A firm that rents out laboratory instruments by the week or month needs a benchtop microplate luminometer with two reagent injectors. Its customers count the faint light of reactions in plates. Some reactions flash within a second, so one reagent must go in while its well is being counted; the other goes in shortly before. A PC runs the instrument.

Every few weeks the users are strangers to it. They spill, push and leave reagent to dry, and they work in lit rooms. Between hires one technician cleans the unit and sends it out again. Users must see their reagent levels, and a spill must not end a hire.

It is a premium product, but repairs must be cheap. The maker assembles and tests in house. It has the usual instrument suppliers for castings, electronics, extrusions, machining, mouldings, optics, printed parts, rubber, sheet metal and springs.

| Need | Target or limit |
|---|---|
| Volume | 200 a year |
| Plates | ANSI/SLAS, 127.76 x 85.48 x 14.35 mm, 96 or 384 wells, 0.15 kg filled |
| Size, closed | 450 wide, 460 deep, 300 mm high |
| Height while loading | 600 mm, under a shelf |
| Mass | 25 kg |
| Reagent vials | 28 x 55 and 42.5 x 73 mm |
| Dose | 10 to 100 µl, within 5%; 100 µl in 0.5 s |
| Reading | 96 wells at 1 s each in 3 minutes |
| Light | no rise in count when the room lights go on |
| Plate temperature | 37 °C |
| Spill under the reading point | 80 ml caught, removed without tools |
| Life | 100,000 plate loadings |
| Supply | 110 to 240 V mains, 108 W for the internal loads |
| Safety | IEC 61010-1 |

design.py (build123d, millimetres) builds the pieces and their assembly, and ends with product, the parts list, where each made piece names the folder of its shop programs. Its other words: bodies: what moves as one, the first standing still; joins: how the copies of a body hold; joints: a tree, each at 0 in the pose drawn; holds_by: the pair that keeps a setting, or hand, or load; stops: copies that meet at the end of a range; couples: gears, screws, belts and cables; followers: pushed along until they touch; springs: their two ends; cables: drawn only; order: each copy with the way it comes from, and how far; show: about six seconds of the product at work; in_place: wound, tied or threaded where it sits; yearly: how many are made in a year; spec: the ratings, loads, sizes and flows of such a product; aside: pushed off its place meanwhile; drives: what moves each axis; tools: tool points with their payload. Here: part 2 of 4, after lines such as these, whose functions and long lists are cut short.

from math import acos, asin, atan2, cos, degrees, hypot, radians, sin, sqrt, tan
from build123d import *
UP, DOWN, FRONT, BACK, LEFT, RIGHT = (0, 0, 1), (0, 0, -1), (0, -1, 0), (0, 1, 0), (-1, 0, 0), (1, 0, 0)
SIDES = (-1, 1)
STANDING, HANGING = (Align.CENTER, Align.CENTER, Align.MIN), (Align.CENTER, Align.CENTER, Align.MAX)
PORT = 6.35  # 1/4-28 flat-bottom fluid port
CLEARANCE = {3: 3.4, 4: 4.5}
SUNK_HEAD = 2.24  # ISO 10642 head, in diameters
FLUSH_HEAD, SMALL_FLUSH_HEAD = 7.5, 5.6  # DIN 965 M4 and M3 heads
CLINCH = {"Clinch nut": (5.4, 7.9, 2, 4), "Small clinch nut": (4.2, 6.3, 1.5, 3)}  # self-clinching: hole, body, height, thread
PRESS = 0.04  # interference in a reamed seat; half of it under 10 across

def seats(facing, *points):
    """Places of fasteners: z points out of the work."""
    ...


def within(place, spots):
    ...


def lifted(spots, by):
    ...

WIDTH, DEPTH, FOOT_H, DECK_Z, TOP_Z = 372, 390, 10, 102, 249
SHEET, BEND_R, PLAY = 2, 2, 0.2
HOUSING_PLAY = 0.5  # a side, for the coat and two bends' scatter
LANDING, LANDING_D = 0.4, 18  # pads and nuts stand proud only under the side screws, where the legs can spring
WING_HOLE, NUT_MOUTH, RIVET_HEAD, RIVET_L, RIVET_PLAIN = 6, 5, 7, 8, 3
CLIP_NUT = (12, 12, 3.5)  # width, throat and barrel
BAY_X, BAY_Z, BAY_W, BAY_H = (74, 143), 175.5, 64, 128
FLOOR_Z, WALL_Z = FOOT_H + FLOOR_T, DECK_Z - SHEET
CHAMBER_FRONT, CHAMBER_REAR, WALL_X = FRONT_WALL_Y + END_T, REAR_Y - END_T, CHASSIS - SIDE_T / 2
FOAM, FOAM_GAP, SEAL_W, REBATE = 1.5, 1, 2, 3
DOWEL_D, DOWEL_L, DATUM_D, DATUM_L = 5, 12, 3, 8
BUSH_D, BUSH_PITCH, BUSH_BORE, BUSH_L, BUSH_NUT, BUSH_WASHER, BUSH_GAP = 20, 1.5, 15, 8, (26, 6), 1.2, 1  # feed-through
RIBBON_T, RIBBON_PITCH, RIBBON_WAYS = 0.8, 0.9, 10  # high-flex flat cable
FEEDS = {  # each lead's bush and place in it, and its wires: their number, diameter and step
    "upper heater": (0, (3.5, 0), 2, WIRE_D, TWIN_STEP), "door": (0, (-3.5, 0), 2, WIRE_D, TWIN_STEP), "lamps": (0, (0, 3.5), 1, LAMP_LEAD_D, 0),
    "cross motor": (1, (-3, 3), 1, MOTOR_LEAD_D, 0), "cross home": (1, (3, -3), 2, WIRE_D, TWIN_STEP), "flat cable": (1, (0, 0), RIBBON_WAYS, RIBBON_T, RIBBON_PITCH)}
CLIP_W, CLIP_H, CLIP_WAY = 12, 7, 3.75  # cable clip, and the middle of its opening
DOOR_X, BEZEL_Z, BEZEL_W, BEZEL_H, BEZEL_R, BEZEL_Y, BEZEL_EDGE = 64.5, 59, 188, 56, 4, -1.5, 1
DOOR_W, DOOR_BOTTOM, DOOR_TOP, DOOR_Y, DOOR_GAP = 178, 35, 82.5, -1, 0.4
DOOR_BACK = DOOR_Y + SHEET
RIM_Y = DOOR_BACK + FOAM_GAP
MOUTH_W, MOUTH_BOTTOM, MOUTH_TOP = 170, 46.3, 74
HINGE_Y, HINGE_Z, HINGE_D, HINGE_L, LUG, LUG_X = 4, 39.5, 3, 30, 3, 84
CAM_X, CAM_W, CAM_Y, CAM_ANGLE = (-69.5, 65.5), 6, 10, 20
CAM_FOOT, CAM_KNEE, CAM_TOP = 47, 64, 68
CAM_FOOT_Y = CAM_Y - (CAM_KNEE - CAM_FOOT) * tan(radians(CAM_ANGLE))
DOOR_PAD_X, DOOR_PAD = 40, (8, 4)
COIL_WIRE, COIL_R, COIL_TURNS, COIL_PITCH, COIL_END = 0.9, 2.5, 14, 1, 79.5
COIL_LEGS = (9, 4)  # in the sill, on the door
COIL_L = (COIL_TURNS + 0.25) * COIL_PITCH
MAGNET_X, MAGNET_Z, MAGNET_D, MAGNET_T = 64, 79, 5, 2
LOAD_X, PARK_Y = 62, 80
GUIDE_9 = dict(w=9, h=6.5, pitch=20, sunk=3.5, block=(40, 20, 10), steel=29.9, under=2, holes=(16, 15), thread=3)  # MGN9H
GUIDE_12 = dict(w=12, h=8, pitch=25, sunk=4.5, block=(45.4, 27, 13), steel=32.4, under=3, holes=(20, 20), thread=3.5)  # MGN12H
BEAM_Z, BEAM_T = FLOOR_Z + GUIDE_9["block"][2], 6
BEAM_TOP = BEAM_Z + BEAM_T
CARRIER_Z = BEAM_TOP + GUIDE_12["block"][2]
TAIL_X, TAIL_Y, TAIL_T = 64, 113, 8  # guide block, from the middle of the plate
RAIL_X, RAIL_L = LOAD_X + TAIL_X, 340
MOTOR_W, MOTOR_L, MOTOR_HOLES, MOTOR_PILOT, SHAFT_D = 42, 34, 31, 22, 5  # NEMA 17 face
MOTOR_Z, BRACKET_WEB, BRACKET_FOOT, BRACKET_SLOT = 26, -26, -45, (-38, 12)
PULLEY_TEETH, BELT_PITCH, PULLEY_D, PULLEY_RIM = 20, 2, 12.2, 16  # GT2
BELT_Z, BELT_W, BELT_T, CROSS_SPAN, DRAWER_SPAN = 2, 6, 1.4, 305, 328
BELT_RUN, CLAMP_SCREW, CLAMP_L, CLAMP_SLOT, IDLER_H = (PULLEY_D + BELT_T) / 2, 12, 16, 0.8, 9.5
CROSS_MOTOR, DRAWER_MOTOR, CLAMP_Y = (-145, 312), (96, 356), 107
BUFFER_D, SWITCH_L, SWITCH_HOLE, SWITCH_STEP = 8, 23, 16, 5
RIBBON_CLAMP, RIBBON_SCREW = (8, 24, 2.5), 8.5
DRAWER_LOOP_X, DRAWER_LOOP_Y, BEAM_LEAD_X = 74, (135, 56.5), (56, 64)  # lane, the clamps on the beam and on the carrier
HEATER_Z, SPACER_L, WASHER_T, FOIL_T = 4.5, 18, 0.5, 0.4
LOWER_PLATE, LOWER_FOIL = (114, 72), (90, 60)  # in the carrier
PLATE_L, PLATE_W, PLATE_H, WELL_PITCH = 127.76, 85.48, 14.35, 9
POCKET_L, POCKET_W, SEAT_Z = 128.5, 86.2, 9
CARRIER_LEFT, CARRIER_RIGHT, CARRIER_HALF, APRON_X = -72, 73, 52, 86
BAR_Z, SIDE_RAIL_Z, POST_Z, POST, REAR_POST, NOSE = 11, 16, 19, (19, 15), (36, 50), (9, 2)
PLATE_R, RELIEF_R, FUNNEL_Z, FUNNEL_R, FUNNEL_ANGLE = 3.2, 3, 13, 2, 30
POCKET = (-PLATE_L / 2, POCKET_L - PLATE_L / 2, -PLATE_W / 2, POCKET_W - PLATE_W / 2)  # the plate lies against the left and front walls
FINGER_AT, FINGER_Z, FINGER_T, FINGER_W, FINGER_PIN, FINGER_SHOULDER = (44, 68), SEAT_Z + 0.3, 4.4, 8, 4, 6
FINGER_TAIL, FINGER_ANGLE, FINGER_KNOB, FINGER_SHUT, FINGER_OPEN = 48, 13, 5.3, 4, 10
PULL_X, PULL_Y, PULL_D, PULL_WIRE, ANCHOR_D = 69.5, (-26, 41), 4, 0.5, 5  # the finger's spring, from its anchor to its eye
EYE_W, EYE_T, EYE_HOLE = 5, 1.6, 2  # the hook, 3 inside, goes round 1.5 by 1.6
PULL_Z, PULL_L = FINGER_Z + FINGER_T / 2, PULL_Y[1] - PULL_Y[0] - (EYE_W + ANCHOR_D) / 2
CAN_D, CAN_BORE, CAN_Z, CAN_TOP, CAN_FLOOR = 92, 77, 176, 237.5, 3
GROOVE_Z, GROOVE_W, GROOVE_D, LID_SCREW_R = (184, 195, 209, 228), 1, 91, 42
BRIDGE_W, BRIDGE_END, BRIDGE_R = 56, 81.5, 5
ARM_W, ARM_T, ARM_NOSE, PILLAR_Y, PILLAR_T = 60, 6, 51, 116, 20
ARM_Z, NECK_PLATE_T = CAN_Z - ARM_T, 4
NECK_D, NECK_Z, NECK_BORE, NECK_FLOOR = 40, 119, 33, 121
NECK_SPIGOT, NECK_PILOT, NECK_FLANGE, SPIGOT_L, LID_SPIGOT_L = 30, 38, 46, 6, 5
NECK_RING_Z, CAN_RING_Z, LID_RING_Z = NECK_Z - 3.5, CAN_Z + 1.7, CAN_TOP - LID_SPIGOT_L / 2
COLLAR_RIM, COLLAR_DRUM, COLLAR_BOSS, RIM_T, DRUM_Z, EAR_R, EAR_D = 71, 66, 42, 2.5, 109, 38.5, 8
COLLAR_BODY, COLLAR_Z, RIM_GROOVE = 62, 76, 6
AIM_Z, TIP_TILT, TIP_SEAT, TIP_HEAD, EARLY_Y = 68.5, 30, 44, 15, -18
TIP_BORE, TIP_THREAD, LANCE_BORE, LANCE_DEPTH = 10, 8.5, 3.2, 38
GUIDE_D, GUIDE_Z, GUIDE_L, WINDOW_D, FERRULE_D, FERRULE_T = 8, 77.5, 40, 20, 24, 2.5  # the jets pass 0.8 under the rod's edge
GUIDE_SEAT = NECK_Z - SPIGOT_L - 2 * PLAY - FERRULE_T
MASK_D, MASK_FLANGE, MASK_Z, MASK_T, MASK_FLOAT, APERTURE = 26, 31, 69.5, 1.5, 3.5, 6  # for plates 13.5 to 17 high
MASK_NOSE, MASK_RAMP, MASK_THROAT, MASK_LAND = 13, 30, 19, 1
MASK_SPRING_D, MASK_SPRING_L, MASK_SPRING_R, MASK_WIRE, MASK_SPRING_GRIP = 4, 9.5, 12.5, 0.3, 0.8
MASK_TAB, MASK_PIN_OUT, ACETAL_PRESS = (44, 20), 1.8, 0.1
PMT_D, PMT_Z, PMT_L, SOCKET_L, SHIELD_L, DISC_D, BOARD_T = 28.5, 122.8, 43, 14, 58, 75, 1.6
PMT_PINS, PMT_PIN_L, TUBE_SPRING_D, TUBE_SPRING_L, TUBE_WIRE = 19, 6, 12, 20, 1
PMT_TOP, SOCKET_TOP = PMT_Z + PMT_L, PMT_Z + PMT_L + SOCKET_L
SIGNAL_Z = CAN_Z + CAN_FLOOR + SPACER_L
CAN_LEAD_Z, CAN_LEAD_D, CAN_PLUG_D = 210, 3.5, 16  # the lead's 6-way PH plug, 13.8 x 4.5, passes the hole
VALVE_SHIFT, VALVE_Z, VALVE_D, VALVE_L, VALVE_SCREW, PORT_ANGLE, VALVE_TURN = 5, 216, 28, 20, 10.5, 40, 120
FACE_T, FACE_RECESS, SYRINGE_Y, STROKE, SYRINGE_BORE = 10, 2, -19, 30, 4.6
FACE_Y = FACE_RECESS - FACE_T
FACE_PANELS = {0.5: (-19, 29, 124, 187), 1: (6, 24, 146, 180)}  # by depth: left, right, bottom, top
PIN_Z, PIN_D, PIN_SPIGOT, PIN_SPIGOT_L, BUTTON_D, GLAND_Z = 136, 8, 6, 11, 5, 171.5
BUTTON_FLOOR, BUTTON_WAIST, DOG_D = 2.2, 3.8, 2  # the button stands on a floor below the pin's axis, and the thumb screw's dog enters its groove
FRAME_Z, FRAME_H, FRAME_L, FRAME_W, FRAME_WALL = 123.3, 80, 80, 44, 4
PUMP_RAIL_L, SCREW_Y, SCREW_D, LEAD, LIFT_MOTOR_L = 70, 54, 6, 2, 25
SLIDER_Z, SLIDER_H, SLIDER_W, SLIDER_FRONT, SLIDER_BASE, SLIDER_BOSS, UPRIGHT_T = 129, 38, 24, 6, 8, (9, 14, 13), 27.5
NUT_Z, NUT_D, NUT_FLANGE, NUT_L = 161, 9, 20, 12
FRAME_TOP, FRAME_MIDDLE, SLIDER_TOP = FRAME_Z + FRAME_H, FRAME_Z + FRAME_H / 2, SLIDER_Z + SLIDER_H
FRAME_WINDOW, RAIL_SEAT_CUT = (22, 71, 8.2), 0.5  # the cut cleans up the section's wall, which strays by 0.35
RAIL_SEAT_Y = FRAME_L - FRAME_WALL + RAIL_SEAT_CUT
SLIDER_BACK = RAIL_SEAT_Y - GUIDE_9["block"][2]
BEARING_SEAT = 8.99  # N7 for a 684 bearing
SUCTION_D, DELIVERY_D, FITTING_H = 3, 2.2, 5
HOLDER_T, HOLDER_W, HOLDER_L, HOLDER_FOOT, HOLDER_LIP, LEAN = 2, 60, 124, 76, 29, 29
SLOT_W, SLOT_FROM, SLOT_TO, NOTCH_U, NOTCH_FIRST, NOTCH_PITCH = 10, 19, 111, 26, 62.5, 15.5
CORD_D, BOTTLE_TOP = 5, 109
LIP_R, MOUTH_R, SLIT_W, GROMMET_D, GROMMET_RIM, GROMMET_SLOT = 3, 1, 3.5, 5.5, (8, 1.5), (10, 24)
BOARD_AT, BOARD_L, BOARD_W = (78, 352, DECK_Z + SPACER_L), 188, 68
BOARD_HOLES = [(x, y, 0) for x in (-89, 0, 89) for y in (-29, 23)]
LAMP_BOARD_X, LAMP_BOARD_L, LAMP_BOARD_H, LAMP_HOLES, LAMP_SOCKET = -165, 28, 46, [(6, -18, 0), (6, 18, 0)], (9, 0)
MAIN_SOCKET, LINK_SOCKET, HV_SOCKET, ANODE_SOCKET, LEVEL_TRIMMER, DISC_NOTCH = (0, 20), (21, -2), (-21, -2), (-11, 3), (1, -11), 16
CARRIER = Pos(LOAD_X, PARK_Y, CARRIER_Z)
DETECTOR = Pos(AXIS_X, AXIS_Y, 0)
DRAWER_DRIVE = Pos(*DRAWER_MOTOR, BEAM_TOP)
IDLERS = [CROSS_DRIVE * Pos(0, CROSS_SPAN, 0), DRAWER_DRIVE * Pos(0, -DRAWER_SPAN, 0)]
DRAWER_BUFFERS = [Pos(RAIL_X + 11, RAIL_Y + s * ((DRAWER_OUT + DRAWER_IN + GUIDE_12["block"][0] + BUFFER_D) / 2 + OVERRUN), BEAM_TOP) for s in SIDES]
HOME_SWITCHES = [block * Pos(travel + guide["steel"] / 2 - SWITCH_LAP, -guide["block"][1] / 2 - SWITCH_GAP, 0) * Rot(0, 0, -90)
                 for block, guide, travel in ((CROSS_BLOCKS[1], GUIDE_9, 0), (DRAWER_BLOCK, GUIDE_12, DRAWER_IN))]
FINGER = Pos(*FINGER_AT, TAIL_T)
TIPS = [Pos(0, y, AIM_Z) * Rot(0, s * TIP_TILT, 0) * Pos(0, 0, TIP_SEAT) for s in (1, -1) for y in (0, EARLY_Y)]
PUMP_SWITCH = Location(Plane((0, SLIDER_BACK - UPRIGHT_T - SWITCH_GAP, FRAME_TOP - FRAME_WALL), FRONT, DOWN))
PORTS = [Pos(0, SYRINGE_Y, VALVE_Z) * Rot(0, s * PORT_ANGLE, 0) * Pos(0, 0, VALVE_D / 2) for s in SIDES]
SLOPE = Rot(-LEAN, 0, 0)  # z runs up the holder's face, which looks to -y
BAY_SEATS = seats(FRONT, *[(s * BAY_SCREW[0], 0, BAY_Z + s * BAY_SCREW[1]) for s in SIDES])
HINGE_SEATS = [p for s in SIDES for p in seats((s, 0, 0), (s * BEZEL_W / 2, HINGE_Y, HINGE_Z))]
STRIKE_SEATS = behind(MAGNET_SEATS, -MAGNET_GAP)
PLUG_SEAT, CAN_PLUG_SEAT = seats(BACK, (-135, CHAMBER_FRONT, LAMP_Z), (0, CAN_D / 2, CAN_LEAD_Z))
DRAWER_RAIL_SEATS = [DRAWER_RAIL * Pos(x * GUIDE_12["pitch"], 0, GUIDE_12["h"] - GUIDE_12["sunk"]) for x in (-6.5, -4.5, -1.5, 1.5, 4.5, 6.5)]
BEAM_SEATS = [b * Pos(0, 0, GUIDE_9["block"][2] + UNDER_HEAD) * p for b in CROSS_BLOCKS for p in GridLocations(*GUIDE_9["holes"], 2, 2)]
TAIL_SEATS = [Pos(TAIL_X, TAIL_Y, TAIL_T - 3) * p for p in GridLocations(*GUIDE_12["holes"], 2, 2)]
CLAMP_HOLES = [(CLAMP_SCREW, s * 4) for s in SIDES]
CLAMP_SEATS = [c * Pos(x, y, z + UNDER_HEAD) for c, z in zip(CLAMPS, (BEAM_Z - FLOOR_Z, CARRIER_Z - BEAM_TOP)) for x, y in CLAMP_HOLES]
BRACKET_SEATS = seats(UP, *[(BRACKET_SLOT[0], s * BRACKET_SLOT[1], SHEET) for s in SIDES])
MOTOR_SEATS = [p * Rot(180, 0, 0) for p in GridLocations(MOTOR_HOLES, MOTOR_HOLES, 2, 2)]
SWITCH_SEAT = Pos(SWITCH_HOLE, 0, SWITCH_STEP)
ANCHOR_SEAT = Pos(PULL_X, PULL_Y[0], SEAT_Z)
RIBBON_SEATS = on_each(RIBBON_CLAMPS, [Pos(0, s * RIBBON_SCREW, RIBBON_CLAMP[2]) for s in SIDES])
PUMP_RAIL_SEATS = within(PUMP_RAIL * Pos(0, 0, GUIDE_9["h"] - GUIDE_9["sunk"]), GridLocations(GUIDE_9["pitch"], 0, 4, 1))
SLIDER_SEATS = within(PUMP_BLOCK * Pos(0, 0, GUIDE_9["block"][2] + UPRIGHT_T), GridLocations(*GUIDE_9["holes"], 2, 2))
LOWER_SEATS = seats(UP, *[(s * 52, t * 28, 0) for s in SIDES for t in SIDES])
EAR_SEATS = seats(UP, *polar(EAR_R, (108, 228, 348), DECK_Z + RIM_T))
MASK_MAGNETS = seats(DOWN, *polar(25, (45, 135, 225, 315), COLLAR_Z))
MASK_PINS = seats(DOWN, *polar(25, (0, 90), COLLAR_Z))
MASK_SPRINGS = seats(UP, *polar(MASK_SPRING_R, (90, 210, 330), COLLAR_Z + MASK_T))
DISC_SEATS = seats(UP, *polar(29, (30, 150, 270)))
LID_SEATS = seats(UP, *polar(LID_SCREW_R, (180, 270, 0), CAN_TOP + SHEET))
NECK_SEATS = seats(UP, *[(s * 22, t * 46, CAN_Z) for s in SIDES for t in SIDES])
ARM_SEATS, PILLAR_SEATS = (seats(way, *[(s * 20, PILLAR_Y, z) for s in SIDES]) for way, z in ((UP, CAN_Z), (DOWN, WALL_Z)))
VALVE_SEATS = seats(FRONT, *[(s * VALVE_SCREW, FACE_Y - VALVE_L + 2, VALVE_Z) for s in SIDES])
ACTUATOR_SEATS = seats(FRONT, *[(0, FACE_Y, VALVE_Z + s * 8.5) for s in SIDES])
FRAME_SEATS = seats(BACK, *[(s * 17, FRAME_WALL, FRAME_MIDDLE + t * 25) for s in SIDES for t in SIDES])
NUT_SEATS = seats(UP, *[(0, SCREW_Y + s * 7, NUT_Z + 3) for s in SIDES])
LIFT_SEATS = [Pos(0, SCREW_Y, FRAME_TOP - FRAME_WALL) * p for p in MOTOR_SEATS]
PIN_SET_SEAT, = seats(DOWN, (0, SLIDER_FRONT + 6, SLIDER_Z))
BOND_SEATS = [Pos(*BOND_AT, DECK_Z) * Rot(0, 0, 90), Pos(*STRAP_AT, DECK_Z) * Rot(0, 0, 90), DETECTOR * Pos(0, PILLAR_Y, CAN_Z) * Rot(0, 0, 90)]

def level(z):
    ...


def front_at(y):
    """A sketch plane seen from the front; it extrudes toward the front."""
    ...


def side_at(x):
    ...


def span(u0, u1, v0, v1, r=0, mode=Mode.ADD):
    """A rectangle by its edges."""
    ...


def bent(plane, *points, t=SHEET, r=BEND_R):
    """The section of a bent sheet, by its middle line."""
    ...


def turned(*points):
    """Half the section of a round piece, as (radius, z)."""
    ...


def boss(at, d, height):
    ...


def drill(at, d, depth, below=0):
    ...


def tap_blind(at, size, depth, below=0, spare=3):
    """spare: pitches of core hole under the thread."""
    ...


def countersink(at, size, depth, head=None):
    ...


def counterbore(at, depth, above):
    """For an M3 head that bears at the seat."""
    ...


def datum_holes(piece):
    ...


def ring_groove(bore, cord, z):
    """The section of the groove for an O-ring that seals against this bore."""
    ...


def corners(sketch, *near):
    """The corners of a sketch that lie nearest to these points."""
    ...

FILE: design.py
def make_door(ramps=True):
    """The carrier meets the cams' lands 24.5 above the hinge, and breaks the magnets' hold, 2.7 N a pair across their gap, with 9 N of its 25.

    From CAM_ANGLE on its lower edge runs up the ramps against the springs alone, with 12 N at the most, and then it rides over the lands."""
    with BuildPart() as door:
        with BuildSketch(front_at(DOOR_BACK)):
            span(-DOOR_W / 2, DOOR_W / 2, DOOR_BOTTOM, DOOR_TOP, 2)  # round corners
        extrude(amount=SHEET)
        with BuildSketch(front_at(DOOR_BACK)):  # hinge lugs
            for s in SIDES:
                span(s * LUG_X - LUG, s * LUG_X + LUG, HINGE_Z - LUG, HINGE_Z + LUG, 1)
        extrude(amount=DOOR_BACK - HINGE_Y - LUG)
        with BuildSketch(front_at(DOOR_BACK)):  # pads that land on the rim, and so set the magnets' gap and the foam's squeeze
            with Locations(*[(s * DOOR_PAD_X, MAGNET_Z) for s in SIDES]):
                RectangleRounded(*DOOR_PAD, 1)
        extrude(amount=-FOAM_GAP)
        with BuildSketch(*[side_at(x) for x in CAM_X]):
            Polygon((DOOR_BACK, CAM_FOOT), *([(CAM_FOOT_Y, CAM_FOOT), (CAM_Y, CAM_KNEE)] if ramps else [(CAM_Y, CAM_FOOT)]), (CAM_Y, CAM_TOP), (DOOR_BACK, CAM_TOP), align=None)
        extrude(amount=CAM_W / 2, both=True)
        drill(HINGE_SEATS, HINGE_D + 0.1, 2 * LUG, BEZEL_W / 2 - LUG_X - LUG)
        drill(STRIKE_SEATS, MAGNET_D + 0.1, MAGNET_T)
    return door.part


def make_door_gasket():  # a closed ring of open-cell polyurethane light-seal foam, 4 kPa at 40%, which springs and magnets squeeze by a third
    with BuildPart() as gasket:
        with BuildSketch(front_at(RIM_Y)):
            span(-MOUTH_W / 2 - SEAL_W, MOUTH_W / 2 + SEAL_W, MOUTH_BOTTOM - SEAL_W, MOUTH_TOP + SEAL_W, 2.2 + SEAL_W)
            span(-MOUTH_W / 2, MOUTH_W / 2, MOUTH_BOTTOM, MOUTH_TOP, 2.2, Mode.SUBTRACT)
        extrude(amount=FOAM)
    return gasket.part


def make_door_spring():
    coil = Plane((0, 0, 0), x_dir=UP, z_dir=RIGHT) * Edge.make_helix(COIL_PITCH, COIL_L, COIL_R)
    tips, knee = (coil @ 0 + Vector(BACK) * COIL_LEGS[0], coil @ 1 + Vector(DOWN) * COIL_LEGS[1]), 1.5
    with BuildPart() as spring:
        with BuildLine() as way:
            add(coil)
            for end, tip, s in zip((0, 1), tips, SIDES):
                Bezier(coil @ end, coil @ end + (coil % end) * s * knee, (coil @ end + tip) / 2, tip)
        with BuildSketch(Plane(origin=tips[0], z_dir=FRONT)):
            Circle(COIL_WIRE / 2)
        sweep(path=way.wire())
    return spring.part


# ---- Plate stage

def make_beam():
    left, right, front, rear = DRAWER_MOTOR[0] - 12, RAIL_X + 16, CHAMBER_FRONT + 2, CHAMBER_REAR - 2
    shelf, switch_pad = DRAWER_LOOP_Y[0] - 25, HOME_SWITCHES[1].position.Y - 10
    with BuildPart() as beam:
        with BuildSketch(level(BEAM_Z)) as outline:
            span(left, right, front, rear)
            span(DRAWER_MOTOR[0] + BRACKET_FOOT - 1, left, shelf, rear)  # for the motor and the flat cable
            span(right, right + SWITCH_L, switch_pad, rear)
            fillet(outline.vertices(), 6)
        extrude(amount=BEAM_T)
        counterbore(BEAM_SEATS + CLAMP_SEATS[:2], BEAM_T, BEAM_T)
        drill(within(DRAWER_DRIVE, BRACKET_SEATS), 4, BEAM_T, SHEET)
        for s in DRAWER_RAIL_SEATS + DRAWER_BUFFERS + [IDLERS[1], HOME_SWITCHES[1] * SWITCH_SEAT] + RIBBON_SEATS[2:6]:
            drill([s], 3, BEAM_T, s.position.Z - BEAM_TOP)
        datum_holes("Beam")
    return beam.part


def make_carrier(funnel=True):
    wing, block, lane = DRAWER_MOTOR[0] - LOAD_X - 1, GUIDE_12["block"][1] / 2, DRAWER_LOOP_X - LOAD_X
    frame, tail = (CARRIER_LEFT, CARRIER_RIGHT, -CARRIER_HALF, CARRIER_HALF), (wing, TAIL_X, 0, CLAMP_Y + CLAMP_L / 2, 2)
    lug, lug_end, step = lane - RIBBON_CLAMP[1] / 2 - 1, DRAWER_LOOP_Y[1] + RIBBON_CLAMP[0] / 2 + 0.5, CARRIER_HALF - 8
    left, right, front, rear = POCKET
    with BuildPart() as carrier:
        with BuildSketch():
            span(*frame)
        extrude(amount=POST_Z)
        with BuildSketch():
            span(0, APRON_X, -CARRIER_HALF, TAIL_Y, 2)
            span(0, TAIL_X, CARRIER_HALF, TAIL_Y, mode=Mode.SUBTRACT)
        extrude(amount=3)
        with BuildSketch() as outline:  # lug for the flat cable's clamp
            span(*frame)
            span(*tail)
            span(lug, TAIL_X, 0, lug_end, 2)
            fillet(corners(outline, (lug, CARRIER_HALF), (wing, lug_end)), 3.5)
        extrude(amount=HEATER_Z)
        with BuildSketch() as outline:  # tail for the guide block, the belt clamp and the finger
            span(*frame)
            span(*tail)
            span(TAIL_X - block, TAIL_X + block + 1, -CARRIER_HALF, TAIL_Y, 2)
            span(TAIL_X - block, APRON_X, step, TAIL_Y + 19, 2)
            fillet(corners(outline, (wing, CARRIER_HALF), (TAIL_X - block, tail[3]), (TAIL_X + block + 1, step)), 3.5)
        extrude(amount=TAIL_T)
        with BuildSketch(level(SEAT_Z)):  # its corners are relieved for the sharpest plate, R1.6; the finger has the fourth
            span(*POCKET)
            with Locations((left + 2, front + 2), (right - 2, front + 2), (left + 2, rear - 2)):
                Circle(RELIEF_R)
            span(0, CARRIER_RIGHT, PULL_Y[0] - 6, rear)
            span(REAR_POST[1], CARRIER_RIGHT, 0, CARRIER_HALF)
        extrude(amount=POST_Z, mode=Mode.SUBTRACT)
        with BuildSketch(level(BAR_Z)):
            span(CARRIER_LEFT + POST[0], CARRIER_RIGHT - POST[0], -CARRIER_HALF, 0)
            span(CARRIER_LEFT + POST[0], REAR_POST[0], 0, CARRIER_HALF)
        extrude(amount=POST_Z, mode=Mode.SUBTRACT)
        with BuildSketch(level(SIDE_RAIL_Z)):
            span(CARRIER_LEFT, CARRIER_RIGHT, POST[1] - CARRIER_HALF, CARRIER_HALF - POST[1])
        extrude(amount=POST_Z, mode=Mode.SUBTRACT)
        with BuildSketch():  # the side rails end in noses, which push the door's cams
            span(CARRIER_LEFT + NOSE[0], CARRIER_RIGHT - NOSE[0], NOSE[1] - CARRIER_HALF, -CARRIER_HALF - 10, 3)
        extrude(amount=POST_Z, mode=Mode.SUBTRACT)
        if funnel:
            with BuildSketch(level(FUNNEL_Z)):
                span(*POCKET, FUNNEL_R)
            extrude(amount=POST_Z + 1 - FUNNEL_Z, taper=-FUNNEL_ANGLE, mode=Mode.SUBTRACT)
        with BuildSketch(level(HEATER_Z)):  # seat of the heater, and the way for its cable
            RectangleRounded(LOWER_PLATE[0] + 2, LOWER_PLATE[1] + 2, 6)
            span(lane - 5.5, lane + 5.5, 0, CARRIER_HALF)
        extrude(amount=POST_Z, mode=Mode.SUBTRACT)
        with BuildSketch():
            RectangleRounded(LOWER_FOIL[0] + 6, LOWER_FOIL[1] + 6, 6)
            span(lane - 5.5, lane + 5.5, 0, LOWER_PLATE[1] / 2 + 6, 3.5)
        extrude(amount=HEATER_Z, mode=Mode.SUBTRACT)
        counterbore(TAIL_SEATS + within(CARRIER.inverse(), CLAMP_SEATS[2:]), TAIL_T, TAIL_T)
        drill([FINGER, ANCHOR_SEAT, *lifted(LOWER_SEATS, HEATER_Z), *within(CARRIER.inverse(), lifted(RIBBON_SEATS[6:], -RIBBON_CLAMP[2]))], 3, SEAT_Z)
        datum_holes("Carrier")
    return carrier.part


def make_plate_finger():
    """Its spring pushes the plate by a corner against two walls. In the drawer's last 6 mm out, its knob meets the bezel and draws it 3.5 mm back."""
    corner = Pos(PLATE_L / 2 - PLATE_R, PLATE_W / 2 - PLATE_R) * Rot(0, 0, 45) * Pos(PLATE_R, 0)
    pivot, heel = Vector(FINGER_AT), (corner * Pos(FINGER_W - 2, 0)).position
    elbow = pivot + Vector(FINGER_TAIL, 0).rotate(Axis.Z, FINGER_ANGLE)
    with BuildPart() as finger:
        with BuildSketch(level(FINGER_Z)):
            with Locations(corner):
                span(0, FINGER_W, -FINGER_W / 2, FINGER_W / 2, 1)
            for start, end, width in ((pivot, heel, FINGER_W), (pivot, elbow, 6), (elbow, elbow - (0, FINGER_KNOB), 6)):
                SlotCenterPoint((start + end) / 2, end, width)
            with Locations((PULL_X, PULL_Y[1])):
                RectangleRounded(EYE_W, EYE_W, 1, mode=Mode.SUBTRACT)
        extrude(amount=FINGER_T)
        with BuildSketch(level(PULL_Z)):  # the spring's eye is a thin tab, which leaves its hook room above and below
            with Locations((PULL_X, PULL_Y[1])):
                RectangleRounded(EYE_W, EYE_W, 1)
                Circle(EYE_HOLE / 2, mode=Mode.SUBTRACT)
        extrude(amount=EYE_T / 2, both=True)
        boss([FINGER], FINGER_W + 2, FINGER_Z + FINGER_T - TAIL_T)
        drill(lifted([FINGER], FINGER_SHOULDER), FINGER_PIN + 0.25, FINGER_SHOULDER)
    return finger.part


def make_finger_spring():
    return make_ring(PULL_D, PULL_D - 2 * PULL_WIRE, PULL_L)


def make_ribbon_clamp():
    width, length, height = RIBBON_CLAMP
    with BuildPart() as clamp:
        with BuildSketch():
            RectangleRounded(width, length, 2)
        extrude(amount=height)
        Box(width, RIBBON_WAYS * RIBBON_PITCH + 1, RIBBON_T - 0.1, align=STANDING, mode=Mode.SUBTRACT)
        drill([Pos(0, s * RIBBON_SCREW, height) for s in SIDES], CLEARANCE[3], height)
    return clamp.part


def make_motor_bracket():
    top = MOTOR_Z - SHEET / 2
    with BuildPart() as bracket:
        extrude(bent(front_at(0), (BRACKET_FOOT, SHEET / 2), (BRACKET_WEB, SHEET / 2), (BRACKET_WEB, top), (MOTOR_W / 2, top)), amount=MOTOR_W / 2, both=True)
        drill([Pos(0, 0, MOTOR_Z)], MOTOR_PILOT + 2 * PLAY, SHEET)
        drill(within(Pos(0, 0, MOTOR_Z - SHEET), MOTOR_SEATS), CLEARANCE[3], SHEET)
        with BuildSketch():  # slots for tensioning the belt
            with Locations(*[(s.position.X, s.position.Y) for s in BRACKET_SEATS]):
                SlotOverall(9, CLEARANCE[4], rotation=90)
        extrude(amount=SHEET, mode=Mode.SUBTRACT)
    return bracket.part


def make_belt_clamp(top):
    with BuildPart() as clamp:
        with BuildSketch(level(1)):
            span(BELT_RUN - 3.5, CLAMP_SCREW + 3.5, -CLAMP_L / 2, CLAMP_L / 2, 1)
        extrude(amount=top - 1)
        with BuildSketch(level(1)):  # toothed slot that one run of the belt is pressed into
            span(BELT_RUN - CLAMP_SLOT / 2, BELT_RUN + CLAMP_SLOT / 2, -CLAMP_L / 2, CLAMP_L / 2)
            with Locations((BELT_RUN - CLAMP_SLOT / 2, 0)), GridLocations(0, BELT_PITCH, 1, 7):
                Circle(0.6)
        extrude(amount=BELT_Z + BELT_W - 1, mode=Mode.SUBTRACT)
        drill(seats(UP, *[(x, y, top) for x, y in CLAMP_HOLES]), 2.3, top)
    return clamp.part


def make_cross_clamp():
    return make_belt_clamp(BEAM_Z - FLOOR_Z)


def make_drawer_clamp():
    return make_belt_clamp(CARRIER_Z - BEAM_TOP)

# ---- Detector

def make_collar():
    body, drum, top = COLLAR_BODY / 2, COLLAR_DRUM / 2, COLLAR_BOSS / 2
    seat, room, ceiling = NECK_SPIGOT / 2, MASK_FLANGE / 2 + 0.1, COLLAR_Z + MASK_T + MASK_FLOAT
    rod, mouth = GUIDE_D / 2 + 0.05, NECK_Z - PLAY
    with BuildPart() as collar:
        revolve(turned((room, COLLAR_Z), (body - 1, COLLAR_Z), (body, COLLAR_Z + 1), (body, DECK_Z), (drum, DECK_Z), (drum, DRUM_Z - 1), (drum - 1, DRUM_Z), (top, DRUM_Z),
                       (top, mouth - 0.5), (top - 0.5, mouth), (seat + 0.6, mouth), (seat, mouth - 1.5), (seat, GUIDE_SEAT), (rod + 0.5, GUIDE_SEAT), (rod, GUIDE_SEAT - 0.5),
                       (rod, ceiling), (room, ceiling)))
        with BuildSketch(level(DECK_Z)) as rim:
            Circle(COLLAR_RIM / 2)
            with Locations(*[(s.position.X, s.position.Y) for s in EAR_SEATS]):
                Circle(EAR_D / 2)
            fillet([v for v in rim.vertices() if abs(hypot(v.X, v.Y) - COLLAR_RIM / 2) < 0.01 and abs(v.Y) > 0.01], 2.2)
            Circle(body, mode=Mode.SUBTRACT)
        extrude(amount=RIM_T)
        with BuildSketch(level(DECK_Z)):  # room for the gasket; the ears stand on the deck outside it
            Circle(body + RIM_GROOVE)
            Circle(body, mode=Mode.SUBTRACT)
        extrude(amount=FOAM_GAP, mode=Mode.SUBTRACT)
        drill(EAR_SEATS, CLEARANCE[3], RIM_T)
        drill(TIPS, TIP_BORE, TIP_HEAD, -TIP_HEAD)  # two tip seats at the reading place, two ahead of it
        tap_blind(TIPS, PORT, TIP_THREAD)
        drill(TIPS, LANCE_BORE, LANCE_DEPTH)
        drill(MASK_MAGNETS, MAGNET_D - ACETAL_PRESS, MAGNET_T)
        drill(MASK_PINS, DATUM_D - ACETAL_PRESS, DATUM_L - MASK_PIN_OUT)
        for d, depth in ((MASK_SPRING_D + 0.3, MASK_SPRING_L - MASK_SPRING_GRIP), (MASK_SPRING_D - ACETAL_PRESS, MASK_SPRING_L)):  # each spring hangs by its end coil
            drill(MASK_SPRINGS, d, depth, -depth)
    return collar.part


def make_collar_gasket():
    return make_ring(COLLAR_RIM, COLLAR_BODY, FOAM, DECK_Z)


def make_guide_ferrule():  # the light guide hangs from it, and so needs no lip under its face
    return make_ring(FERRULE_D, GUIDE_D + 0.1, FERRULE_T, GUIDE_SEAT)


def make_mask():
    """The plate's edge lifts it by the ramp, and it slides over the wells on its nose."""
    body, flange, top = MASK_D / 2, MASK_FLANGE / 2, COLLAR_Z + MASK_T
    ramp = MASK_Z + (MASK_D - MASK_NOSE) / 2 * tan(radians(MASK_RAMP))
    with BuildPart() as mask:
        revolve(turned((APERTURE / 2, MASK_Z), (MASK_NOSE / 2, MASK_Z), (body, ramp), (body, COLLAR_Z), (flange, COLLAR_Z), (flange, top), (MASK_THROAT / 2, top), (APERTURE / 2, MASK_Z + MASK_LAND)))
    return mask.part


def make_mask_plate():
    """Four magnets, of alternate poles, hold it on two pins with 14 N against the springs' 1. Its tab pulls it off with the mask, for washing."""
    with BuildPart() as plate:
        with BuildSketch(level(COLLAR_Z)):
            Circle(COLLAR_BODY / 2 - 1)
            span(-MASK_TAB[0], 0, -MASK_TAB[1] / 2, MASK_TAB[1] / 2, 4)
            Circle(MASK_D / 2 + PLAY, mode=Mode.SUBTRACT)
            with Locations((0, EARLY_Y)):
                SlotOverall(15, 5, mode=Mode.SUBTRACT)
        extrude(amount=-SHEET)
        drill(MASK_PINS, DATUM_D + PLAY, SHEET, -SHEET)
    return plate.part


def make_mask_spring():
    return make_ring(MASK_SPRING_D, MASK_SPRING_D - 2 * MASK_WIRE, MASK_SPRING_L)


def make_neck():
    tube, spigot, pilot, flange, bore = NECK_D / 2, NECK_SPIGOT / 2 - 0.04, NECK_PILOT / 2 - 0.05, NECK_FLANGE / 2, NECK_BORE / 2
    foot, top, window = NECK_Z - SPIGOT_L, CAN_Z + CAN_FLOOR + 1.5, WINDOW_D / 2
    with BuildPart() as neck:
        revolve(turned((window, foot), (spigot - 0.5, foot), (spigot, foot + 0.5), (spigot, NECK_Z), (tube, NECK_Z), (tube, ARM_Z - 2), (flange, ARM_Z - 2), (flange, ARM_Z), (pilot, ARM_Z),
                       (pilot, top - 0.5), (pilot - 0.5, top), (bore + 0.5, top), (bore, top - 0.5), (bore, NECK_FLOOR), (window, NECK_FLOOR)))
        for seat, z in ((NECK_SPIGOT, NECK_RING_Z), (NECK_PILOT, CAN_RING_Z)):
            revolve(ring_groove(seat, 1.5, z), mode=Mode.SUBTRACT)
    return neck.part


def make_tube_spring():  # it presses the socket on, and takes up 2 mm either way of the tube's length
    return make_ring(TUBE_SPRING_D, TUBE_SPRING_D - 2 * TUBE_WIRE, TUBE_SPRING_L)


def make_neck_plate():
    with BuildPart() as plate:
        with BuildSketch(level(ARM_Z)):
            RectangleRounded(ARM_W, 2 * ARM_NOSE, 2)
            Circle(NECK_D / 2 + PLAY, mode=Mode.SUBTRACT)
        extrude(amount=-NECK_PLATE_T)
        drill([Pos(0, 0, ARM_Z)], NECK_FLANGE + 2 * PLAY, 2)
        drill(NECK_SEATS, 3, NECK_PLATE_T, ARM_T)
    return plate.part


def make_arm():
    with BuildPart() as arm:
        with BuildSketch(level(ARM_Z)):
            span(-ARM_W / 2, ARM_W / 2, -ARM_NOSE, PILLAR_Y + PILLAR_T / 2, 2)
            Circle(NECK_PILOT / 2, mode=Mode.SUBTRACT)
        extrude(amount=ARM_T)
        countersink(NECK_SEATS, 3, ARM_T)
        drill(ARM_SEATS, CLEARANCE[4], ARM_T)
        drill(within(Pos(0, 0, CAN_Z), DISC_SEATS), 3, ARM_T)
        drill([DETECTOR.inverse() * BOND_SEATS[2]], 4, ARM_T)
    return arm.part


def make_pillar():
    with BuildPart() as pillar:
        with BuildSketch(level(DECK_Z)):
            with Locations((0, PILLAR_Y)):
                Rectangle(ARM_W, PILLAR_T)
        extrude(amount=ARM_Z - DECK_Z)
        tap_blind(ARM_SEATS, 4, 11, ARM_T)
        tap_blind(PILLAR_SEATS, 4, 11, SHEET)
    return pillar.part


def make_can():
    outer, bore, floor = CAN_D / 2, CAN_BORE / 2, CAN_Z + CAN_FLOOR
    with BuildPart() as can:
        revolve(turned((NECK_PILOT / 2, CAN_Z + 0.5), (NECK_PILOT / 2 + 0.5, CAN_Z), (outer - 0.5, CAN_Z), (outer, CAN_Z + 0.5), (outer, CAN_TOP - 0.5), (outer - 0.5, CAN_TOP),
                       (bore + 0.6, CAN_TOP), (bore, CAN_TOP - 1.2), (bore, floor), (NECK_PILOT / 2, floor)))
        with BuildSketch(Plane.XZ):
            with Locations(*[(outer, z) for z in GROOVE_Z]):
                Rectangle(CAN_D - GROOVE_D, GROOVE_W)
        revolve(mode=Mode.SUBTRACT)
        tap_blind(LID_SEATS, 3, 7, SHEET)
        drill(within(Pos(0, 0, floor), DISC_SEATS), CLEARANCE[3], CAN_FLOOR)
        drill([CAN_PLUG_SEAT], CAN_PLUG_D, 10)
    return can.part


def make_lid():
    x, z, y = (BRIDGE_W - SHEET) / 2, CAN_TOP + SHEET / 2, BRIDGE_END - SHEET / 2
    flat, skirt_from, skirt_to = BRIDGE_W / 2 - SHEET - BEND_R, 42, BRIDGE_END - BRIDGE_R - 2 * SHEET
    with BuildPart() as lid:
        with BuildSketch(level(CAN_TOP)):
            Circle(CAN_D / 2)
        extrude(amount=SHEET)
        extrude(bent(side_at(0), (0, z), (y, z), (y, z - 20), r=BRIDGE_R), amount=flat, both=True)
        extrude(bent(front_at(skirt_from), (-x, CAN_Z + 8), (-x, z), (x, z), (x, CAN_Z + 8)), amount=skirt_to - skirt_from, dir=BACK)
        with BuildSketch(*[side_at(s * x) for s in SIDES]) as tail:  # under the bend, the skirts run on to the gasket
            span(skirt_to, BRIDGE_END, CAN_Z + 8, CAN_TOP - BEND_R - SHEET)
            fillet(corners(tail, (BRIDGE_END, CAN_TOP)), BEND_R)
        extrude(amount=SHEET / 2, both=True)
        countersink(LID_SEATS, 3, SHEET, SMALL_FLUSH_HEAD)
    return lid.part


def make_lid_spigot():  # it seals in the can's bore, however flat the lid lies
    r, low = CAN_BORE / 2 - 0.05, CAN_TOP - LID_SPIGOT_L
    with BuildPart() as spigot:
        revolve(turned((0, low), (r - 0.3, low), (r, low + 0.3), (r, CAN_TOP), (0, CAN_TOP)))
        revolve(ring_groove(CAN_BORE, 2, LID_RING_Z), mode=Mode.SUBTRACT)
    return spigot.part


def make_bridge_gasket():
    with BuildPart() as gasket:
        with BuildSketch(front_at(0)):
            span(-ARM_W / 2 - 2, ARM_W / 2 + 2, CAN_Z + 0.5, CAN_TOP + 5, 2)
            with Locations((0, CAN_LEAD_Z)):
                SlotOverall(CAN_PLUG_D + 2, 6, mode=Mode.SUBTRACT)  # the lead's plug passes
        extrude(amount=3)
    return gasket.part


def make_disc_board(*more_holes):
    with BuildPart() as board:
        with BuildSketch():
            Circle(DISC_D / 2)
            with Locations(*[(s * DISC_D / 2, 0) for s in SIDES]):  # ways for the leads
                RectangleRounded(DISC_NOTCH, DISC_NOTCH, 2, mode=Mode.SUBTRACT)
        extrude(amount=BOARD_T)
        drill([*DISC_SEATS, *more_holes], 3.2, BOARD_T, -BOARD_T)
    return board.part


def make_signal_board():
    return make_disc_board()


def make_tube_supply_board():
    return make_disc_board(Pos(*LEVEL_TRIMMER))  # a way for the trimming tool


# ---- Syringe pump

def make_pump_plate():
    with BuildPart() as plate:
        with BuildSketch(front_at(0)):
            with Locations((VALVE_SHIFT, BAY_Z)):
                RectangleRounded(BAY_W, BAY_H, 4)
        extrude(amount=FACE_T)
        with BuildSketch(front_at(FACE_Y)):
            with Locations((VALVE_SHIFT, BAY_Z)):
                RectangleRounded(BAY_W - 6, BAY_H - 6, 3.5)
        extrude(amount=FACE_RECESS, mode=Mode.SUBTRACT)
        for depth, panel in FACE_PANELS.items():
            with BuildSketch(front_at(FACE_Y)):
                span(*panel, 3.5)
            extrude(amount=-depth, mode=Mode.SUBTRACT)
        with BuildSketch(front_at(0)):
            with Locations((0, PIN_Z + STROKE / 2)):
                SlotCenterToCenter(STROKE, PIN_D + 1, rotation=90)
        extrude(amount=FACE_T, mode=Mode.SUBTRACT)
        drill(within(Pos(VALVE_SHIFT, FACE_Y, 0), BAY_SEATS), CLEARANCE[3], FACE_T)
        drill(seats(BACK, (0, 0, VALVE_Z)), 7.2, FACE_T)
        countersink(ACTUATOR_SEATS, 3, FACE_T)
        drill(VALVE_SEATS, 3, FACE_T, VALVE_L - 2)
        tap_blind(FRAME_SEATS, 3, 4.8, FRAME_WALL, spare=1.6)
    return plate.part


def make_pump_frame():
    with BuildPart() as frame:
        with BuildSketch(side_at(0)):
            span(0, FRAME_L, FRAME_Z, FRAME_TOP)
            span(FRAME_WALL, FRAME_L - FRAME_WALL, FRAME_Z + FRAME_WALL, FRAME_TOP - FRAME_WALL, mode=Mode.SUBTRACT)
        extrude(amount=FRAME_W / 2, both=True)
        with BuildSketch(front_at(RAIL_SEAT_Y)):  # the window for plunger pin and driver, and the rail's seat, which is milled through it
            with Locations((0, FRAME_MIDDLE)):
                RectangleRounded(*FRAME_WINDOW)
        extrude(amount=RAIL_SEAT_Y, mode=Mode.SUBTRACT)
        drill([Pos(0, SCREW_Y, FRAME_TOP)], MOTOR_PILOT + 0.1, FRAME_WALL)
        drill([Pos(0, SCREW_Y, FRAME_Z + FRAME_WALL)], BEARING_SEAT, FRAME_WALL)
        drill(PUMP_RAIL_SEATS, 3, FRAME_WALL, GUIDE_9["h"] - GUIDE_9["sunk"])
        drill([PUMP_SWITCH * SWITCH_SEAT], 3, FRAME_WALL, SWITCH_STEP)
        datum_holes("Pump frame")
        drill(LIFT_SEATS + FRAME_SEATS, CLEARANCE[3], FRAME_WALL)
        drill([Pos(s.position.X, s.position.Y, FRAME_Z + FRAME_WALL) for s in (*LIFT_SEATS, PIN_SET_SEAT, PUMP_SWITCH * SWITCH_SEAT)], 6.5, FRAME_WALL)  # ways for the driver
        drill(FRAME_SEATS, 6.5, FRAME_WALL, FRAME_WALL - FRAME_L)
    return frame.part


def make_pump_slider():
    """An L on the guide block, which bears the plunger's moment about the lead screw: 8.8 N m at peak against its 18.6."""
    width, length, height = SLIDER_BOSS
    with BuildPart() as slider:
        for half, front, back, top in ((SLIDER_W / 2, SLIDER_FRONT, SLIDER_BACK, SLIDER_BASE), (SLIDER_W / 2, SLIDER_BACK - UPRIGHT_T, SLIDER_BACK, SLIDER_H), (width / 2, SLIDER_FRONT, SLIDER_FRONT + length, height)):
            with BuildSketch(level(SLIDER_Z)):
                span(-half, half, front, back, 0.3)
            extrude(amount=top)
        drill([Pos(0, SCREW_Y, SLIDER_TOP)], NUT_FLANGE + 2 * PLAY, SLIDER_TOP - NUT_Z)
        drill([Pos(0, SCREW_Y, SLIDER_TOP)], NUT_D + 2 * PLAY, SLIDER_H)  # the nut floats, and is tightened where its screw puts it
        tap_blind(NUT_SEATS, 3, 7, 3)
        drill(SLIDER_SEATS, CLEARANCE[3], UPRIGHT_T)
        drill(seats(FRONT, (0, SLIDER_FRONT, PIN_Z)), PIN_SPIGOT, PIN_SPIGOT_L + 0.5)
        drill([PIN_SET_SEAT], 3, PIN_Z - SLIDER_Z)
    return slider.part


def make_plunger_pin():
    """Its axis is z, with the blind seat of the plunger's button at 0."""
    pin, spigot, shoulder = PIN_D / 2, PIN_SPIGOT / 2 - 0.02, SYRINGE_Y - SLIDER_FRONT
    end = shoulder - PIN_SPIGOT_L
    with BuildPart() as piece:
        revolve(turned((0, 7), (pin - 0.5, 7), (pin, 6.5), (pin, shoulder), (spigot, shoulder), (spigot, end + 0.5), (spigot - 0.5, end), (0, end)))
        drill(seats(BACK, (0, pin, 0)), BUTTON_D + 0.1, pin + BUTTON_FLOOR)
        drill([Pos(0, 0, 7)], 3, 7)
    return piece.part


# ---- Bottle holders

def make_holder():
    half, lean = HOLDER_T / 2, radians(LEAN)
    up, out = Vector(sin(lean), cos(lean)), Vector(-cos(lean), sin(lean))
    heel = up * (half * (1 + sin(lean)) / cos(lean)) - out * half
    top = up * (HOLDER_L - half) - out * half
    face = Plane(SLOPE * Plane.XZ.location)
    with BuildPart() as holder:
        extrude(bent(side_at(0), (HOLDER_FOOT, half), heel, top, top + out * HOLDER_LIP, t=HOLDER_T), amount=HOLDER_W / 2, both=True)
        with BuildSketch(face):
            span(-SLOT_W / 2, SLOT_W / 2, SLOT_FROM, SLOT_TO, 2)
            for s in SIDES:
                with Locations(*[(s * NOTCH_U, NOTCH_FIRST + k * NOTCH_PITCH) for k in range(4)]):  # keyhole notches that pinch the cord
                    Circle(CORD_D / 2 - 0.5)
                    span(0, s * CORD_D, -1.5, 1.5)
        extrude(amount=-HOLDER_T, mode=Mode.SUBTRACT)
        with BuildSketch(Plane(SLOPE * Pos(0, 0, HOLDER_L))):  # the suction tube goes in by the slit, and its grommet slides in the slot
            span(-SLIT_W / 2, SLIT_W / 2, -GROMMET_SLOT[1] + GROMMET_D / 2, -2 * HOLDER_LIP)
            with Locations((0, -sum(GROMMET_SLOT) / 2)):
                SlotOverall(GROMMET_SLOT[1] - GROMMET_SLOT[0], GROMMET_D, rotation=90)
        extrude(amount=-HOLDER_T, mode=Mode.SUBTRACT)
        lip_corners, slit_mouth = ([(s * u / 2, half - HOLDER_LIP, HOLDER_L - half) for s in SIDES] for u in (HOLDER_W, SLIT_W))
        notch_mouths = [(s * HOLDER_W / 2, half, NOTCH_FIRST + k * NOTCH_PITCH + t * 1.5) for s in SIDES for t in SIDES for k in range(4)]
        for spots, r in ((lip_corners, LIP_R), (slit_mouth + notch_mouths, MOUTH_R)):
            fillet([holder.edges().sort_by(lambda e: (e.center() - (SLOPE * Pos(p)).position).length)[0] for p in spots], r)
    return holder.part


def bottle_axis(size):
    """How far in front of the holder's face a bottle's axis lies when it nests in the slot."""
    return sqrt(size[0] ** 2 - SLOT_W ** 2) / 2


def make_bottle(d, height):
    r, neck, wall = d / 2, 8, 1.3
    shoulder = height - 10 - (r - neck)
    with BuildPart() as bottle:
        with BuildSketch(Plane.XZ):
            with BuildLine():
                FilletPolyline((0, 0), (r, 0), (r, shoulder), (neck, height - 10), (neck, height - 4), (neck + 2, height - 4), (neck + 2, height), (neck - 2, height), radius=(3, 7, 3, 0.5, 1, 1))
                FilletPolyline((neck - 2, height), (neck - 2, height - 10), (r - wall, shoulder - 0.7), (r - wall, 2), (0, 2), radius=(3, 5.5, 2))
                Line((0, 2), (0, 0))
            make_face()
        revolve()
    return bottle.part


def make_tube_grommet():
    bore, waist, (rim, t) = SUCTION_D / 2, GROMMET_D / 2, (GROMMET_RIM[0] / 2, GROMMET_RIM[1])
    return make_turned((bore, t), (rim - 0.5, t), (rim, 0), (waist, 0), (waist, -HOLDER_T), (rim, -HOLDER_T), (rim - 0.5, -HOLDER_T - t), (bore, -HOLDER_T - t))


def make_strap(size):
    ahead, wrap, knee = bottle_axis(size), size[0] / 2 + CORD_D / 2 - 0.3, 4
    slope = atan2(ahead - knee, NOTCH_U) + asin(wrap / hypot(ahead - knee, NOTCH_U))
    with BuildPart() as strap:
        with BuildLine() as way:
            FilletPolyline((-NOTCH_U, 14), (-NOTCH_U, -knee), (0, -knee - NOTCH_U * tan(slope)), (NOTCH_U, -knee), (NOTCH_U, 14), radius=(6, wrap, 6))
        with BuildSketch(front_at(14)):
            with Locations((-NOTCH_U, 0)):
                Circle(CORD_D / 2)
        sweep(path=way.wire())
    return strap.part


def make_tube(start, end, sunk, d, bore, *points):
    """A fluid line: straight in the fittings at both ends, free between them."""
    ways = [(p * Pos(0, 0, 1)).position - p.position for p in (start, end)]
    mouths = [Plane(origin=p.position - w * s, z_dir=w) for p, w, s in zip((start, end), ways, sunk)]
    with BuildLine() as way:
        Line(mouths[0].origin, start.position)
        Spline(start.position, *points, end.position, tangents=(ways[0], -ways[1]), tangent_scalars=(1, 1))
        Line(end.position, mouths[1].origin)
    outside, inside = (Solid.sweep(Face(Wire.make_circle(size / 2, mouths[0])), way.wire()).faces() for size in (d, bore))
    ends = [Face(a.outer_wire(), [b.outer_wire()]) for a, b in zip(*([f for f in faces if f.geom_type == GeomType.PLANE] for faces in (outside, inside)))]
    return Solid(Shell([f for f in outside + inside if f.geom_type != GeomType.PLANE] + ends))


def make_suction_tube(pump, holder, size, *points):
    dip = holder * SLOPE * Pos(0, -bottle_axis(size), HOLDER_L + 1)
    return make_tube(pump * PORTS[1] * Pos(0, 0, FITTING_H), dip, (2 * FITTING_H, HOLDER_L - BOTTLE_TOP + size[1] - 4), SUCTION_D, 1.6, *points)


def make_delivery_tube(pump, tip, *points):
    return make_tube(pump * PORTS[0] * Pos(0, 0, FITTING_H), DETECTOR * tip * Pos(0, 0, TIP_HEAD), (2 * FITTING_H, TIP_HEAD), DELIVERY_D, 0.8, *points)


# ---- Boards

def make_main_board():
    with BuildPart() as board:
        with BuildSketch():
            Rectangle(BOARD_L, BOARD_W)
        extrude(amount=BOARD_T)
        drill(seats(UP, *BOARD_HOLES), 3.2, BOARD_T, -BOARD_T)
    return board.part


def make_lamp_board():
    with BuildPart() as board:
        with BuildSketch():
            Rectangle(LAMP_BOARD_L, LAMP_BOARD_H)
        extrude(amount=BOARD_T)
        drill(seats(UP, *LAMP_HOLES), 3.2, BOARD_T, -BOARD_T)
    return board.part


# ---- Standard parts

def make_ring(outside, bore, height, z=0):
    with BuildPart() as ring:
        with BuildSketch(level(z)):
            Circle(outside / 2)
            if bore:
                Circle(bore / 2, mode=Mode.SUBTRACT)
        extrude(amount=height)
    return ring.part


def make_turned(*points):
    with BuildPart() as piece:
        revolve(turned(*points))
    return piece.part


def make_screw(d, length, head, socket):
    """head: its outline from the shank outward and up, as (radius, z)."""
    with BuildPart() as screw:
        revolve(turned((0, -length), (d / 2 - 0.3, -length), (d / 2, 0.3 - length), *head, (0, head[-1][1])))
        with BuildSketch(level(head[-1][1])):
            if socket:
                RegularPolygon(socket / 2, 6, major_radius=False)
            else:
                Rectangle(d, d / 4)
                Rectangle(d / 4, d)
        extrude(amount=-0.35 * d, mode=Mode.SUBTRACT)
    return screw.part


def make_cap_screw(d, length):
    head = {3: 2.75, 4: 3.5}[d]
    return make_screw(d, length, [(d / 2, 0), (head, 0), (head, d - 0.3), (head - 0.3, d)], {3: 2.5, 4: 3}[d])


def make_button_screw(d, length):
    return make_screw(d, length, [(d / 2, 0), (0.95 * d, 0), (0.95 * d, 0.08 * d), (0.75 * d, 0.35 * d), (0.42 * d, 0.55 * d)], {3: 2, 4: 2.5}[d])


def make_sunk_screw(d, length):
    return make_screw(d, length, [(d / 2, d * (1 - SUNK_HEAD) / 2), (SUNK_HEAD * d / 2, 0)], {3: 2, 4: 2.5}[d])


def make_flush_screw(d, length, head):
    return make_screw(d, length, [(d / 2, (d - head) / 2), (head / 2, 0)], 0)


def make_pan_screw(d, length):
    return make_screw(d, length, [(d / 2, 0), (2.75, 0), (2.75, 1.2), (1.8, 2.4)], 0)


def make_set_screw(d, length):
    return make_screw(d, length, [(d / 2, 0)], d / 2)


def make_clinch_nut(nut):
    hole, body, height, d = CLINCH[nut]
    return make_turned((d / 2, -0.9), (hole / 2, -0.9), (hole / 2, 0), (body / 2, 0), (body / 2, height), (d / 2, height))


def make_rivet_nut():
    shank, head, mouth = (WING_HOLE + PRESS) / 2, RIVET_HEAD / 2, NUT_MOUTH / 2
    return make_turned((mouth, HOUSING_PLAY), (head, HOUSING_PLAY), (head, 0), (shank, 0), (shank, -RIVET_L), (2, -RIVET_L), (2, HOUSING_PLAY + 2 - mouth))


def make_clip_nut():
    """It slides over a wing's edge and floats there, so that the cover's countersunk screws find it."""
    width, throat, barrel = CLIP_NUT
    with BuildPart() as nut:
        with BuildSketch(front_at(0)):
            span(-throat - LANDING, width / 2, -SHEET - LANDING, LANDING)
            span(-throat, width / 2, -SHEET, 0, mode=Mode.SUBTRACT)
        extrude(amount=width / 2, both=True)
        boss(seats(DOWN, (0, 0, -SHEET - LANDING)), WING_HOLE, barrel)
        drill([Pos(0, 0, LANDING)], NUT_MOUTH, LANDING)
        drill([Pos(0, 0, -SHEET)], 4, LANDING + barrel)
    return nut.part


def make_lock_nut():
    with BuildPart() as nut:
        with BuildSketch():
            RegularPolygon(2.75, 6, major_radius=False)
        extrude(amount=2.4)
        boss([Pos(0, 0, 2.4)], 5.2, 1.6)
        drill([Pos(0, 0, 4)], 3, 4)
    return nut.part


def make_cable_clip():
    with BuildPart() as clip:
        Box(CLIP_W, CLIP_W, 1.2, align=STANDING)
        with BuildSketch(side_at(0)):
            span(-CLIP_W / 2, CLIP_W / 2, 0, CLIP_H, 1)
            span(-4.8, 4.8, 1.2, 2 * CLIP_WAY - 1.2, 0.5, Mode.SUBTRACT)
        extrude(amount=2, both=True)
    return clip.part


def make_nut(d, flats, height):
    with BuildPart() as nut:
        with BuildSketch():
            RegularPolygon(flats / 2, 6, major_radius=False)
            Circle(d / 2, mode=Mode.SUBTRACT)
        extrude(amount=height)
    return nut.part


def make_spacer():
    with BuildPart() as spacer:
        with BuildSketch():
            RegularPolygon(2.75, 6, major_radius=False)
        extrude(amount=SPACER_L)
        boss(seats(DOWN, (0, 0, 0)), 3, 6)
        drill([Pos(0, 0, SPACER_L)], 3, 8)
    return spacer.part


def make_o_ring(bore, cord):
    with BuildPart() as ring:
        Torus((bore + cord) / 2, cord / 2)
    return ring.part


def make_rail(guide, length):
    with BuildPart() as rail:
        Box(length, guide["w"], guide["h"], align=STANDING)
        with Locations(*[(0, s * guide["w"] / 2, guide["h"] - 2) for s in SIDES]):  # ball tracks
            Box(length, 1.6, 1.4, mode=Mode.SUBTRACT)
        counterbore(within(Pos(0, 0, guide["h"] - guide["sunk"]), GridLocations(guide["pitch"], 0, round(length / guide["pitch"]), 1)), guide["h"], guide["sunk"])
    return rail.part


def make_guide_block(guide):
    length, width, height = guide["block"]
    with BuildPart() as block:
        with BuildSketch(side_at(0)):
            span(-width / 2, width / 2, guide["under"], height)
            span(-guide["w"] / 2 - 0.03, guide["w"] / 2 + 0.03, 0, guide["h"] + 0.03, mode=Mode.SUBTRACT)
            with Locations(*[(s * guide["w"] / 2, guide["h"] - 2) for s in SIDES]):  # ball rows
                Rectangle(1.5, 1.34)
        extrude(amount=length / 2, both=True)
        with BuildSketch(*[Plane((s * length / 2, 0, 0), BACK, (-s, 0, 0)) for s in SIDES]):  # the plastic end caps stand back from the steel body
            Rectangle(width, 2 * height)
            Rectangle(width - 2 * PLAY, 2 * (height - PLAY), mode=Mode.SUBTRACT)
        extrude(amount=(length - guide["steel"]) / 2, mode=Mode.SUBTRACT)
        drill(within(Pos(0, 0, height), GridLocations(*guide["holes"], 2, 2)), 3, guide["thread"])
    return block.part


def make_stepper(length):
    """NEMA 17: its face lies at z = 0, and the shaft points down."""
    with BuildPart() as motor:
        with BuildSketch() as outline:
            Rectangle(MOTOR_W, MOTOR_W)
            chamfer(outline.vertices(), 4)
        extrude(amount=length)
        boss(seats(DOWN, (0, 0, 0)), MOTOR_PILOT, 2)
        drill(seats(DOWN, (0, 0, -2)), SHAFT_D + 0.06, length - 2)
        drill(MOTOR_SEATS, 3, 4.5)
        with Locations((0, -MOTOR_W / 2 - 2, length - 6)):  # keyed socket
            Box(16, 4, 8)
    return motor.part


def make_stepper_shaft():
    with BuildPart() as shaft:
        boss([Pos(0, 0, BELT_Z - MOTOR_Z)], SHAFT_D, MOTOR_Z - BELT_Z + MOTOR_L - 4)
        with BuildSketch(level(BELT_Z - MOTOR_Z)):
            span(SHAFT_D / 2 - 0.5, SHAFT_D, -SHAFT_D, SHAFT_D)
        extrude(amount=16, mode=Mode.SUBTRACT)
    return shaft.part


def make_pulley(hub, bore):
    low, high = BELT_Z - 0.5, BELT_Z + BELT_W + 0.5
    with BuildPart() as pulley:
        with BuildSketch(level(low)):
            Circle(PULLEY_D / 2)
            with PolarLocations(PULLEY_D / 2 - 0.15, PULLEY_TEETH):
                Circle(0.6, mode=Mode.SUBTRACT)
        extrude(amount=high - low)
        boss([Pos(0, 0, low - 0.8)], PULLEY_RIM, 0.8)
        boss([Pos(0, 0, high)], PULLEY_RIM, hub)
        drill([Pos(0, 0, high + hub)], bore, high + hub)
        if hub > 3:
            drill(seats(RIGHT, (PULLEY_RIM / 2, 0, high + hub / 2)), 3, PULLEY_RIM / 2)
    return pulley.part


def make_belt(centres):
    with BuildPart() as belt:
        with BuildSketch(level(BELT_Z)):
            with Locations((0, centres / 2)):
                SlotCenterToCenter(abs(centres), PULLEY_D + 2 * BELT_T, rotation=90)
                SlotCenterToCenter(abs(centres), PULLEY_D, rotation=90, mode=Mode.SUBTRACT)
        extrude(amount=BELT_W)
    return belt.part


def make_home_switch():
    with BuildPart() as switch:
        with BuildSketch(front_at(0)):
            span(0, SWITCH_L, 0, SWITCH_STEP)
            span(0, SWITCH_HOLE - 4, 0, 8)
        extrude(amount=3.7, both=True)
        drill([SWITCH_SEAT], 3.2, SWITCH_STEP)
    return switch.part


def make_foil(size):
    with BuildPart() as foil:
        Box(*size, FOIL_T, align=STANDING)
    return foil.part


def make_photomultiplier():
    return make_turned((0, PMT_Z), (PMT_D / 2, PMT_Z), (PMT_D / 2, PMT_TOP), (PMT_PINS / 2, PMT_TOP), (PMT_PINS / 2, PMT_TOP + PMT_PIN_L), (0, PMT_TOP + PMT_PIN_L))


def make_tube_socket():
    outer, pins, floor, cup, seat = PMT_D / 2 + 1, (PMT_PINS - PRESS) / 2, PMT_TOP + PMT_PIN_L + 1, TUBE_SPRING_D / 2 + PLAY, SIGNAL_Z - TUBE_SPRING_L
    return make_turned((0, floor), (pins, floor), (pins, PMT_TOP), (outer, PMT_TOP), (outer, SOCKET_TOP), (cup, SOCKET_TOP), (cup, seat), (0, seat))


def make_lead_plug(hole, bore, length):
    r = hole / 2
    return make_turned((bore / 2, 1.5), (r + 1.5, 1.5), (r + 1.5, 0), (r + PLAY, 0), (r + PLAY, 1 - length), (r - PLAY, -length), (bore / 2, -length))


def make_feed_bush():
    shoulder = -SHEET - BUSH_GAP
    with BuildPart() as bush:
        with BuildSketch(level(shoulder)):
            RegularPolygon(BUSH_NUT[0] / 2, 6, major_radius=False)
        extrude(amount=-3)
        boss([Pos(0, 0, shoulder)], BUSH_D, BUSH_L - shoulder)
        drill([Pos(0, 0, BUSH_L)], BUSH_BORE, 2 * BUSH_L)
    return bush.part

def make_potting(bush):  # the resin closes round each wire
    with BuildPart() as resin:
        with BuildSketch(level(-SHEET)):
            Circle(BUSH_BORE / 2)
            for _, (x, y), wires, d, step in (feed for feed in FEEDS.values() if feed[0] == bush):
                with Locations(*[(x + k * step, y + k * step) for k in (n - (wires - 1) / 2 for n in range(wires))]):
                    Circle(d / 2, mode=Mode.SUBTRACT)
        extrude(amount=SHEET + BUSH_L)
    return resin.part


def make_hatch_screw():
    return make_turned((0, -10), (1.7, -10), (2, -9.7), (2, 0), (7.5, 0), (8, 0.5), (8, 3), (7.5, 3.5), (0, 3.5))


def make_thumb_screw():
    return make_turned((0, -6), (DOG_D / 2, -6), (DOG_D / 2, -5), (1.5, -5), (1.5, 0), (3.5, 0), (4, 0.5), (4, 3), (3.5, 3.5), (0, 3.5))


def make_shoulder_screw():
    return make_screw(3, 5, [(1.5, 0), (FINGER_PIN / 2, 0), (FINGER_PIN / 2, FINGER_SHOULDER), (3.5, FINGER_SHOULDER), (3.5, FINGER_SHOULDER + 3)], 2)


def make_spring_anchor():
    return make_screw(3, 6, [(1.5, 0), (ANCHOR_D / 2, 0), (ANCHOR_D / 2, 1.5), (1.25, 1.5), (1.25, 3.5), (ANCHOR_D / 2, 3.5), (ANCHOR_D / 2, 5.5)], 2)
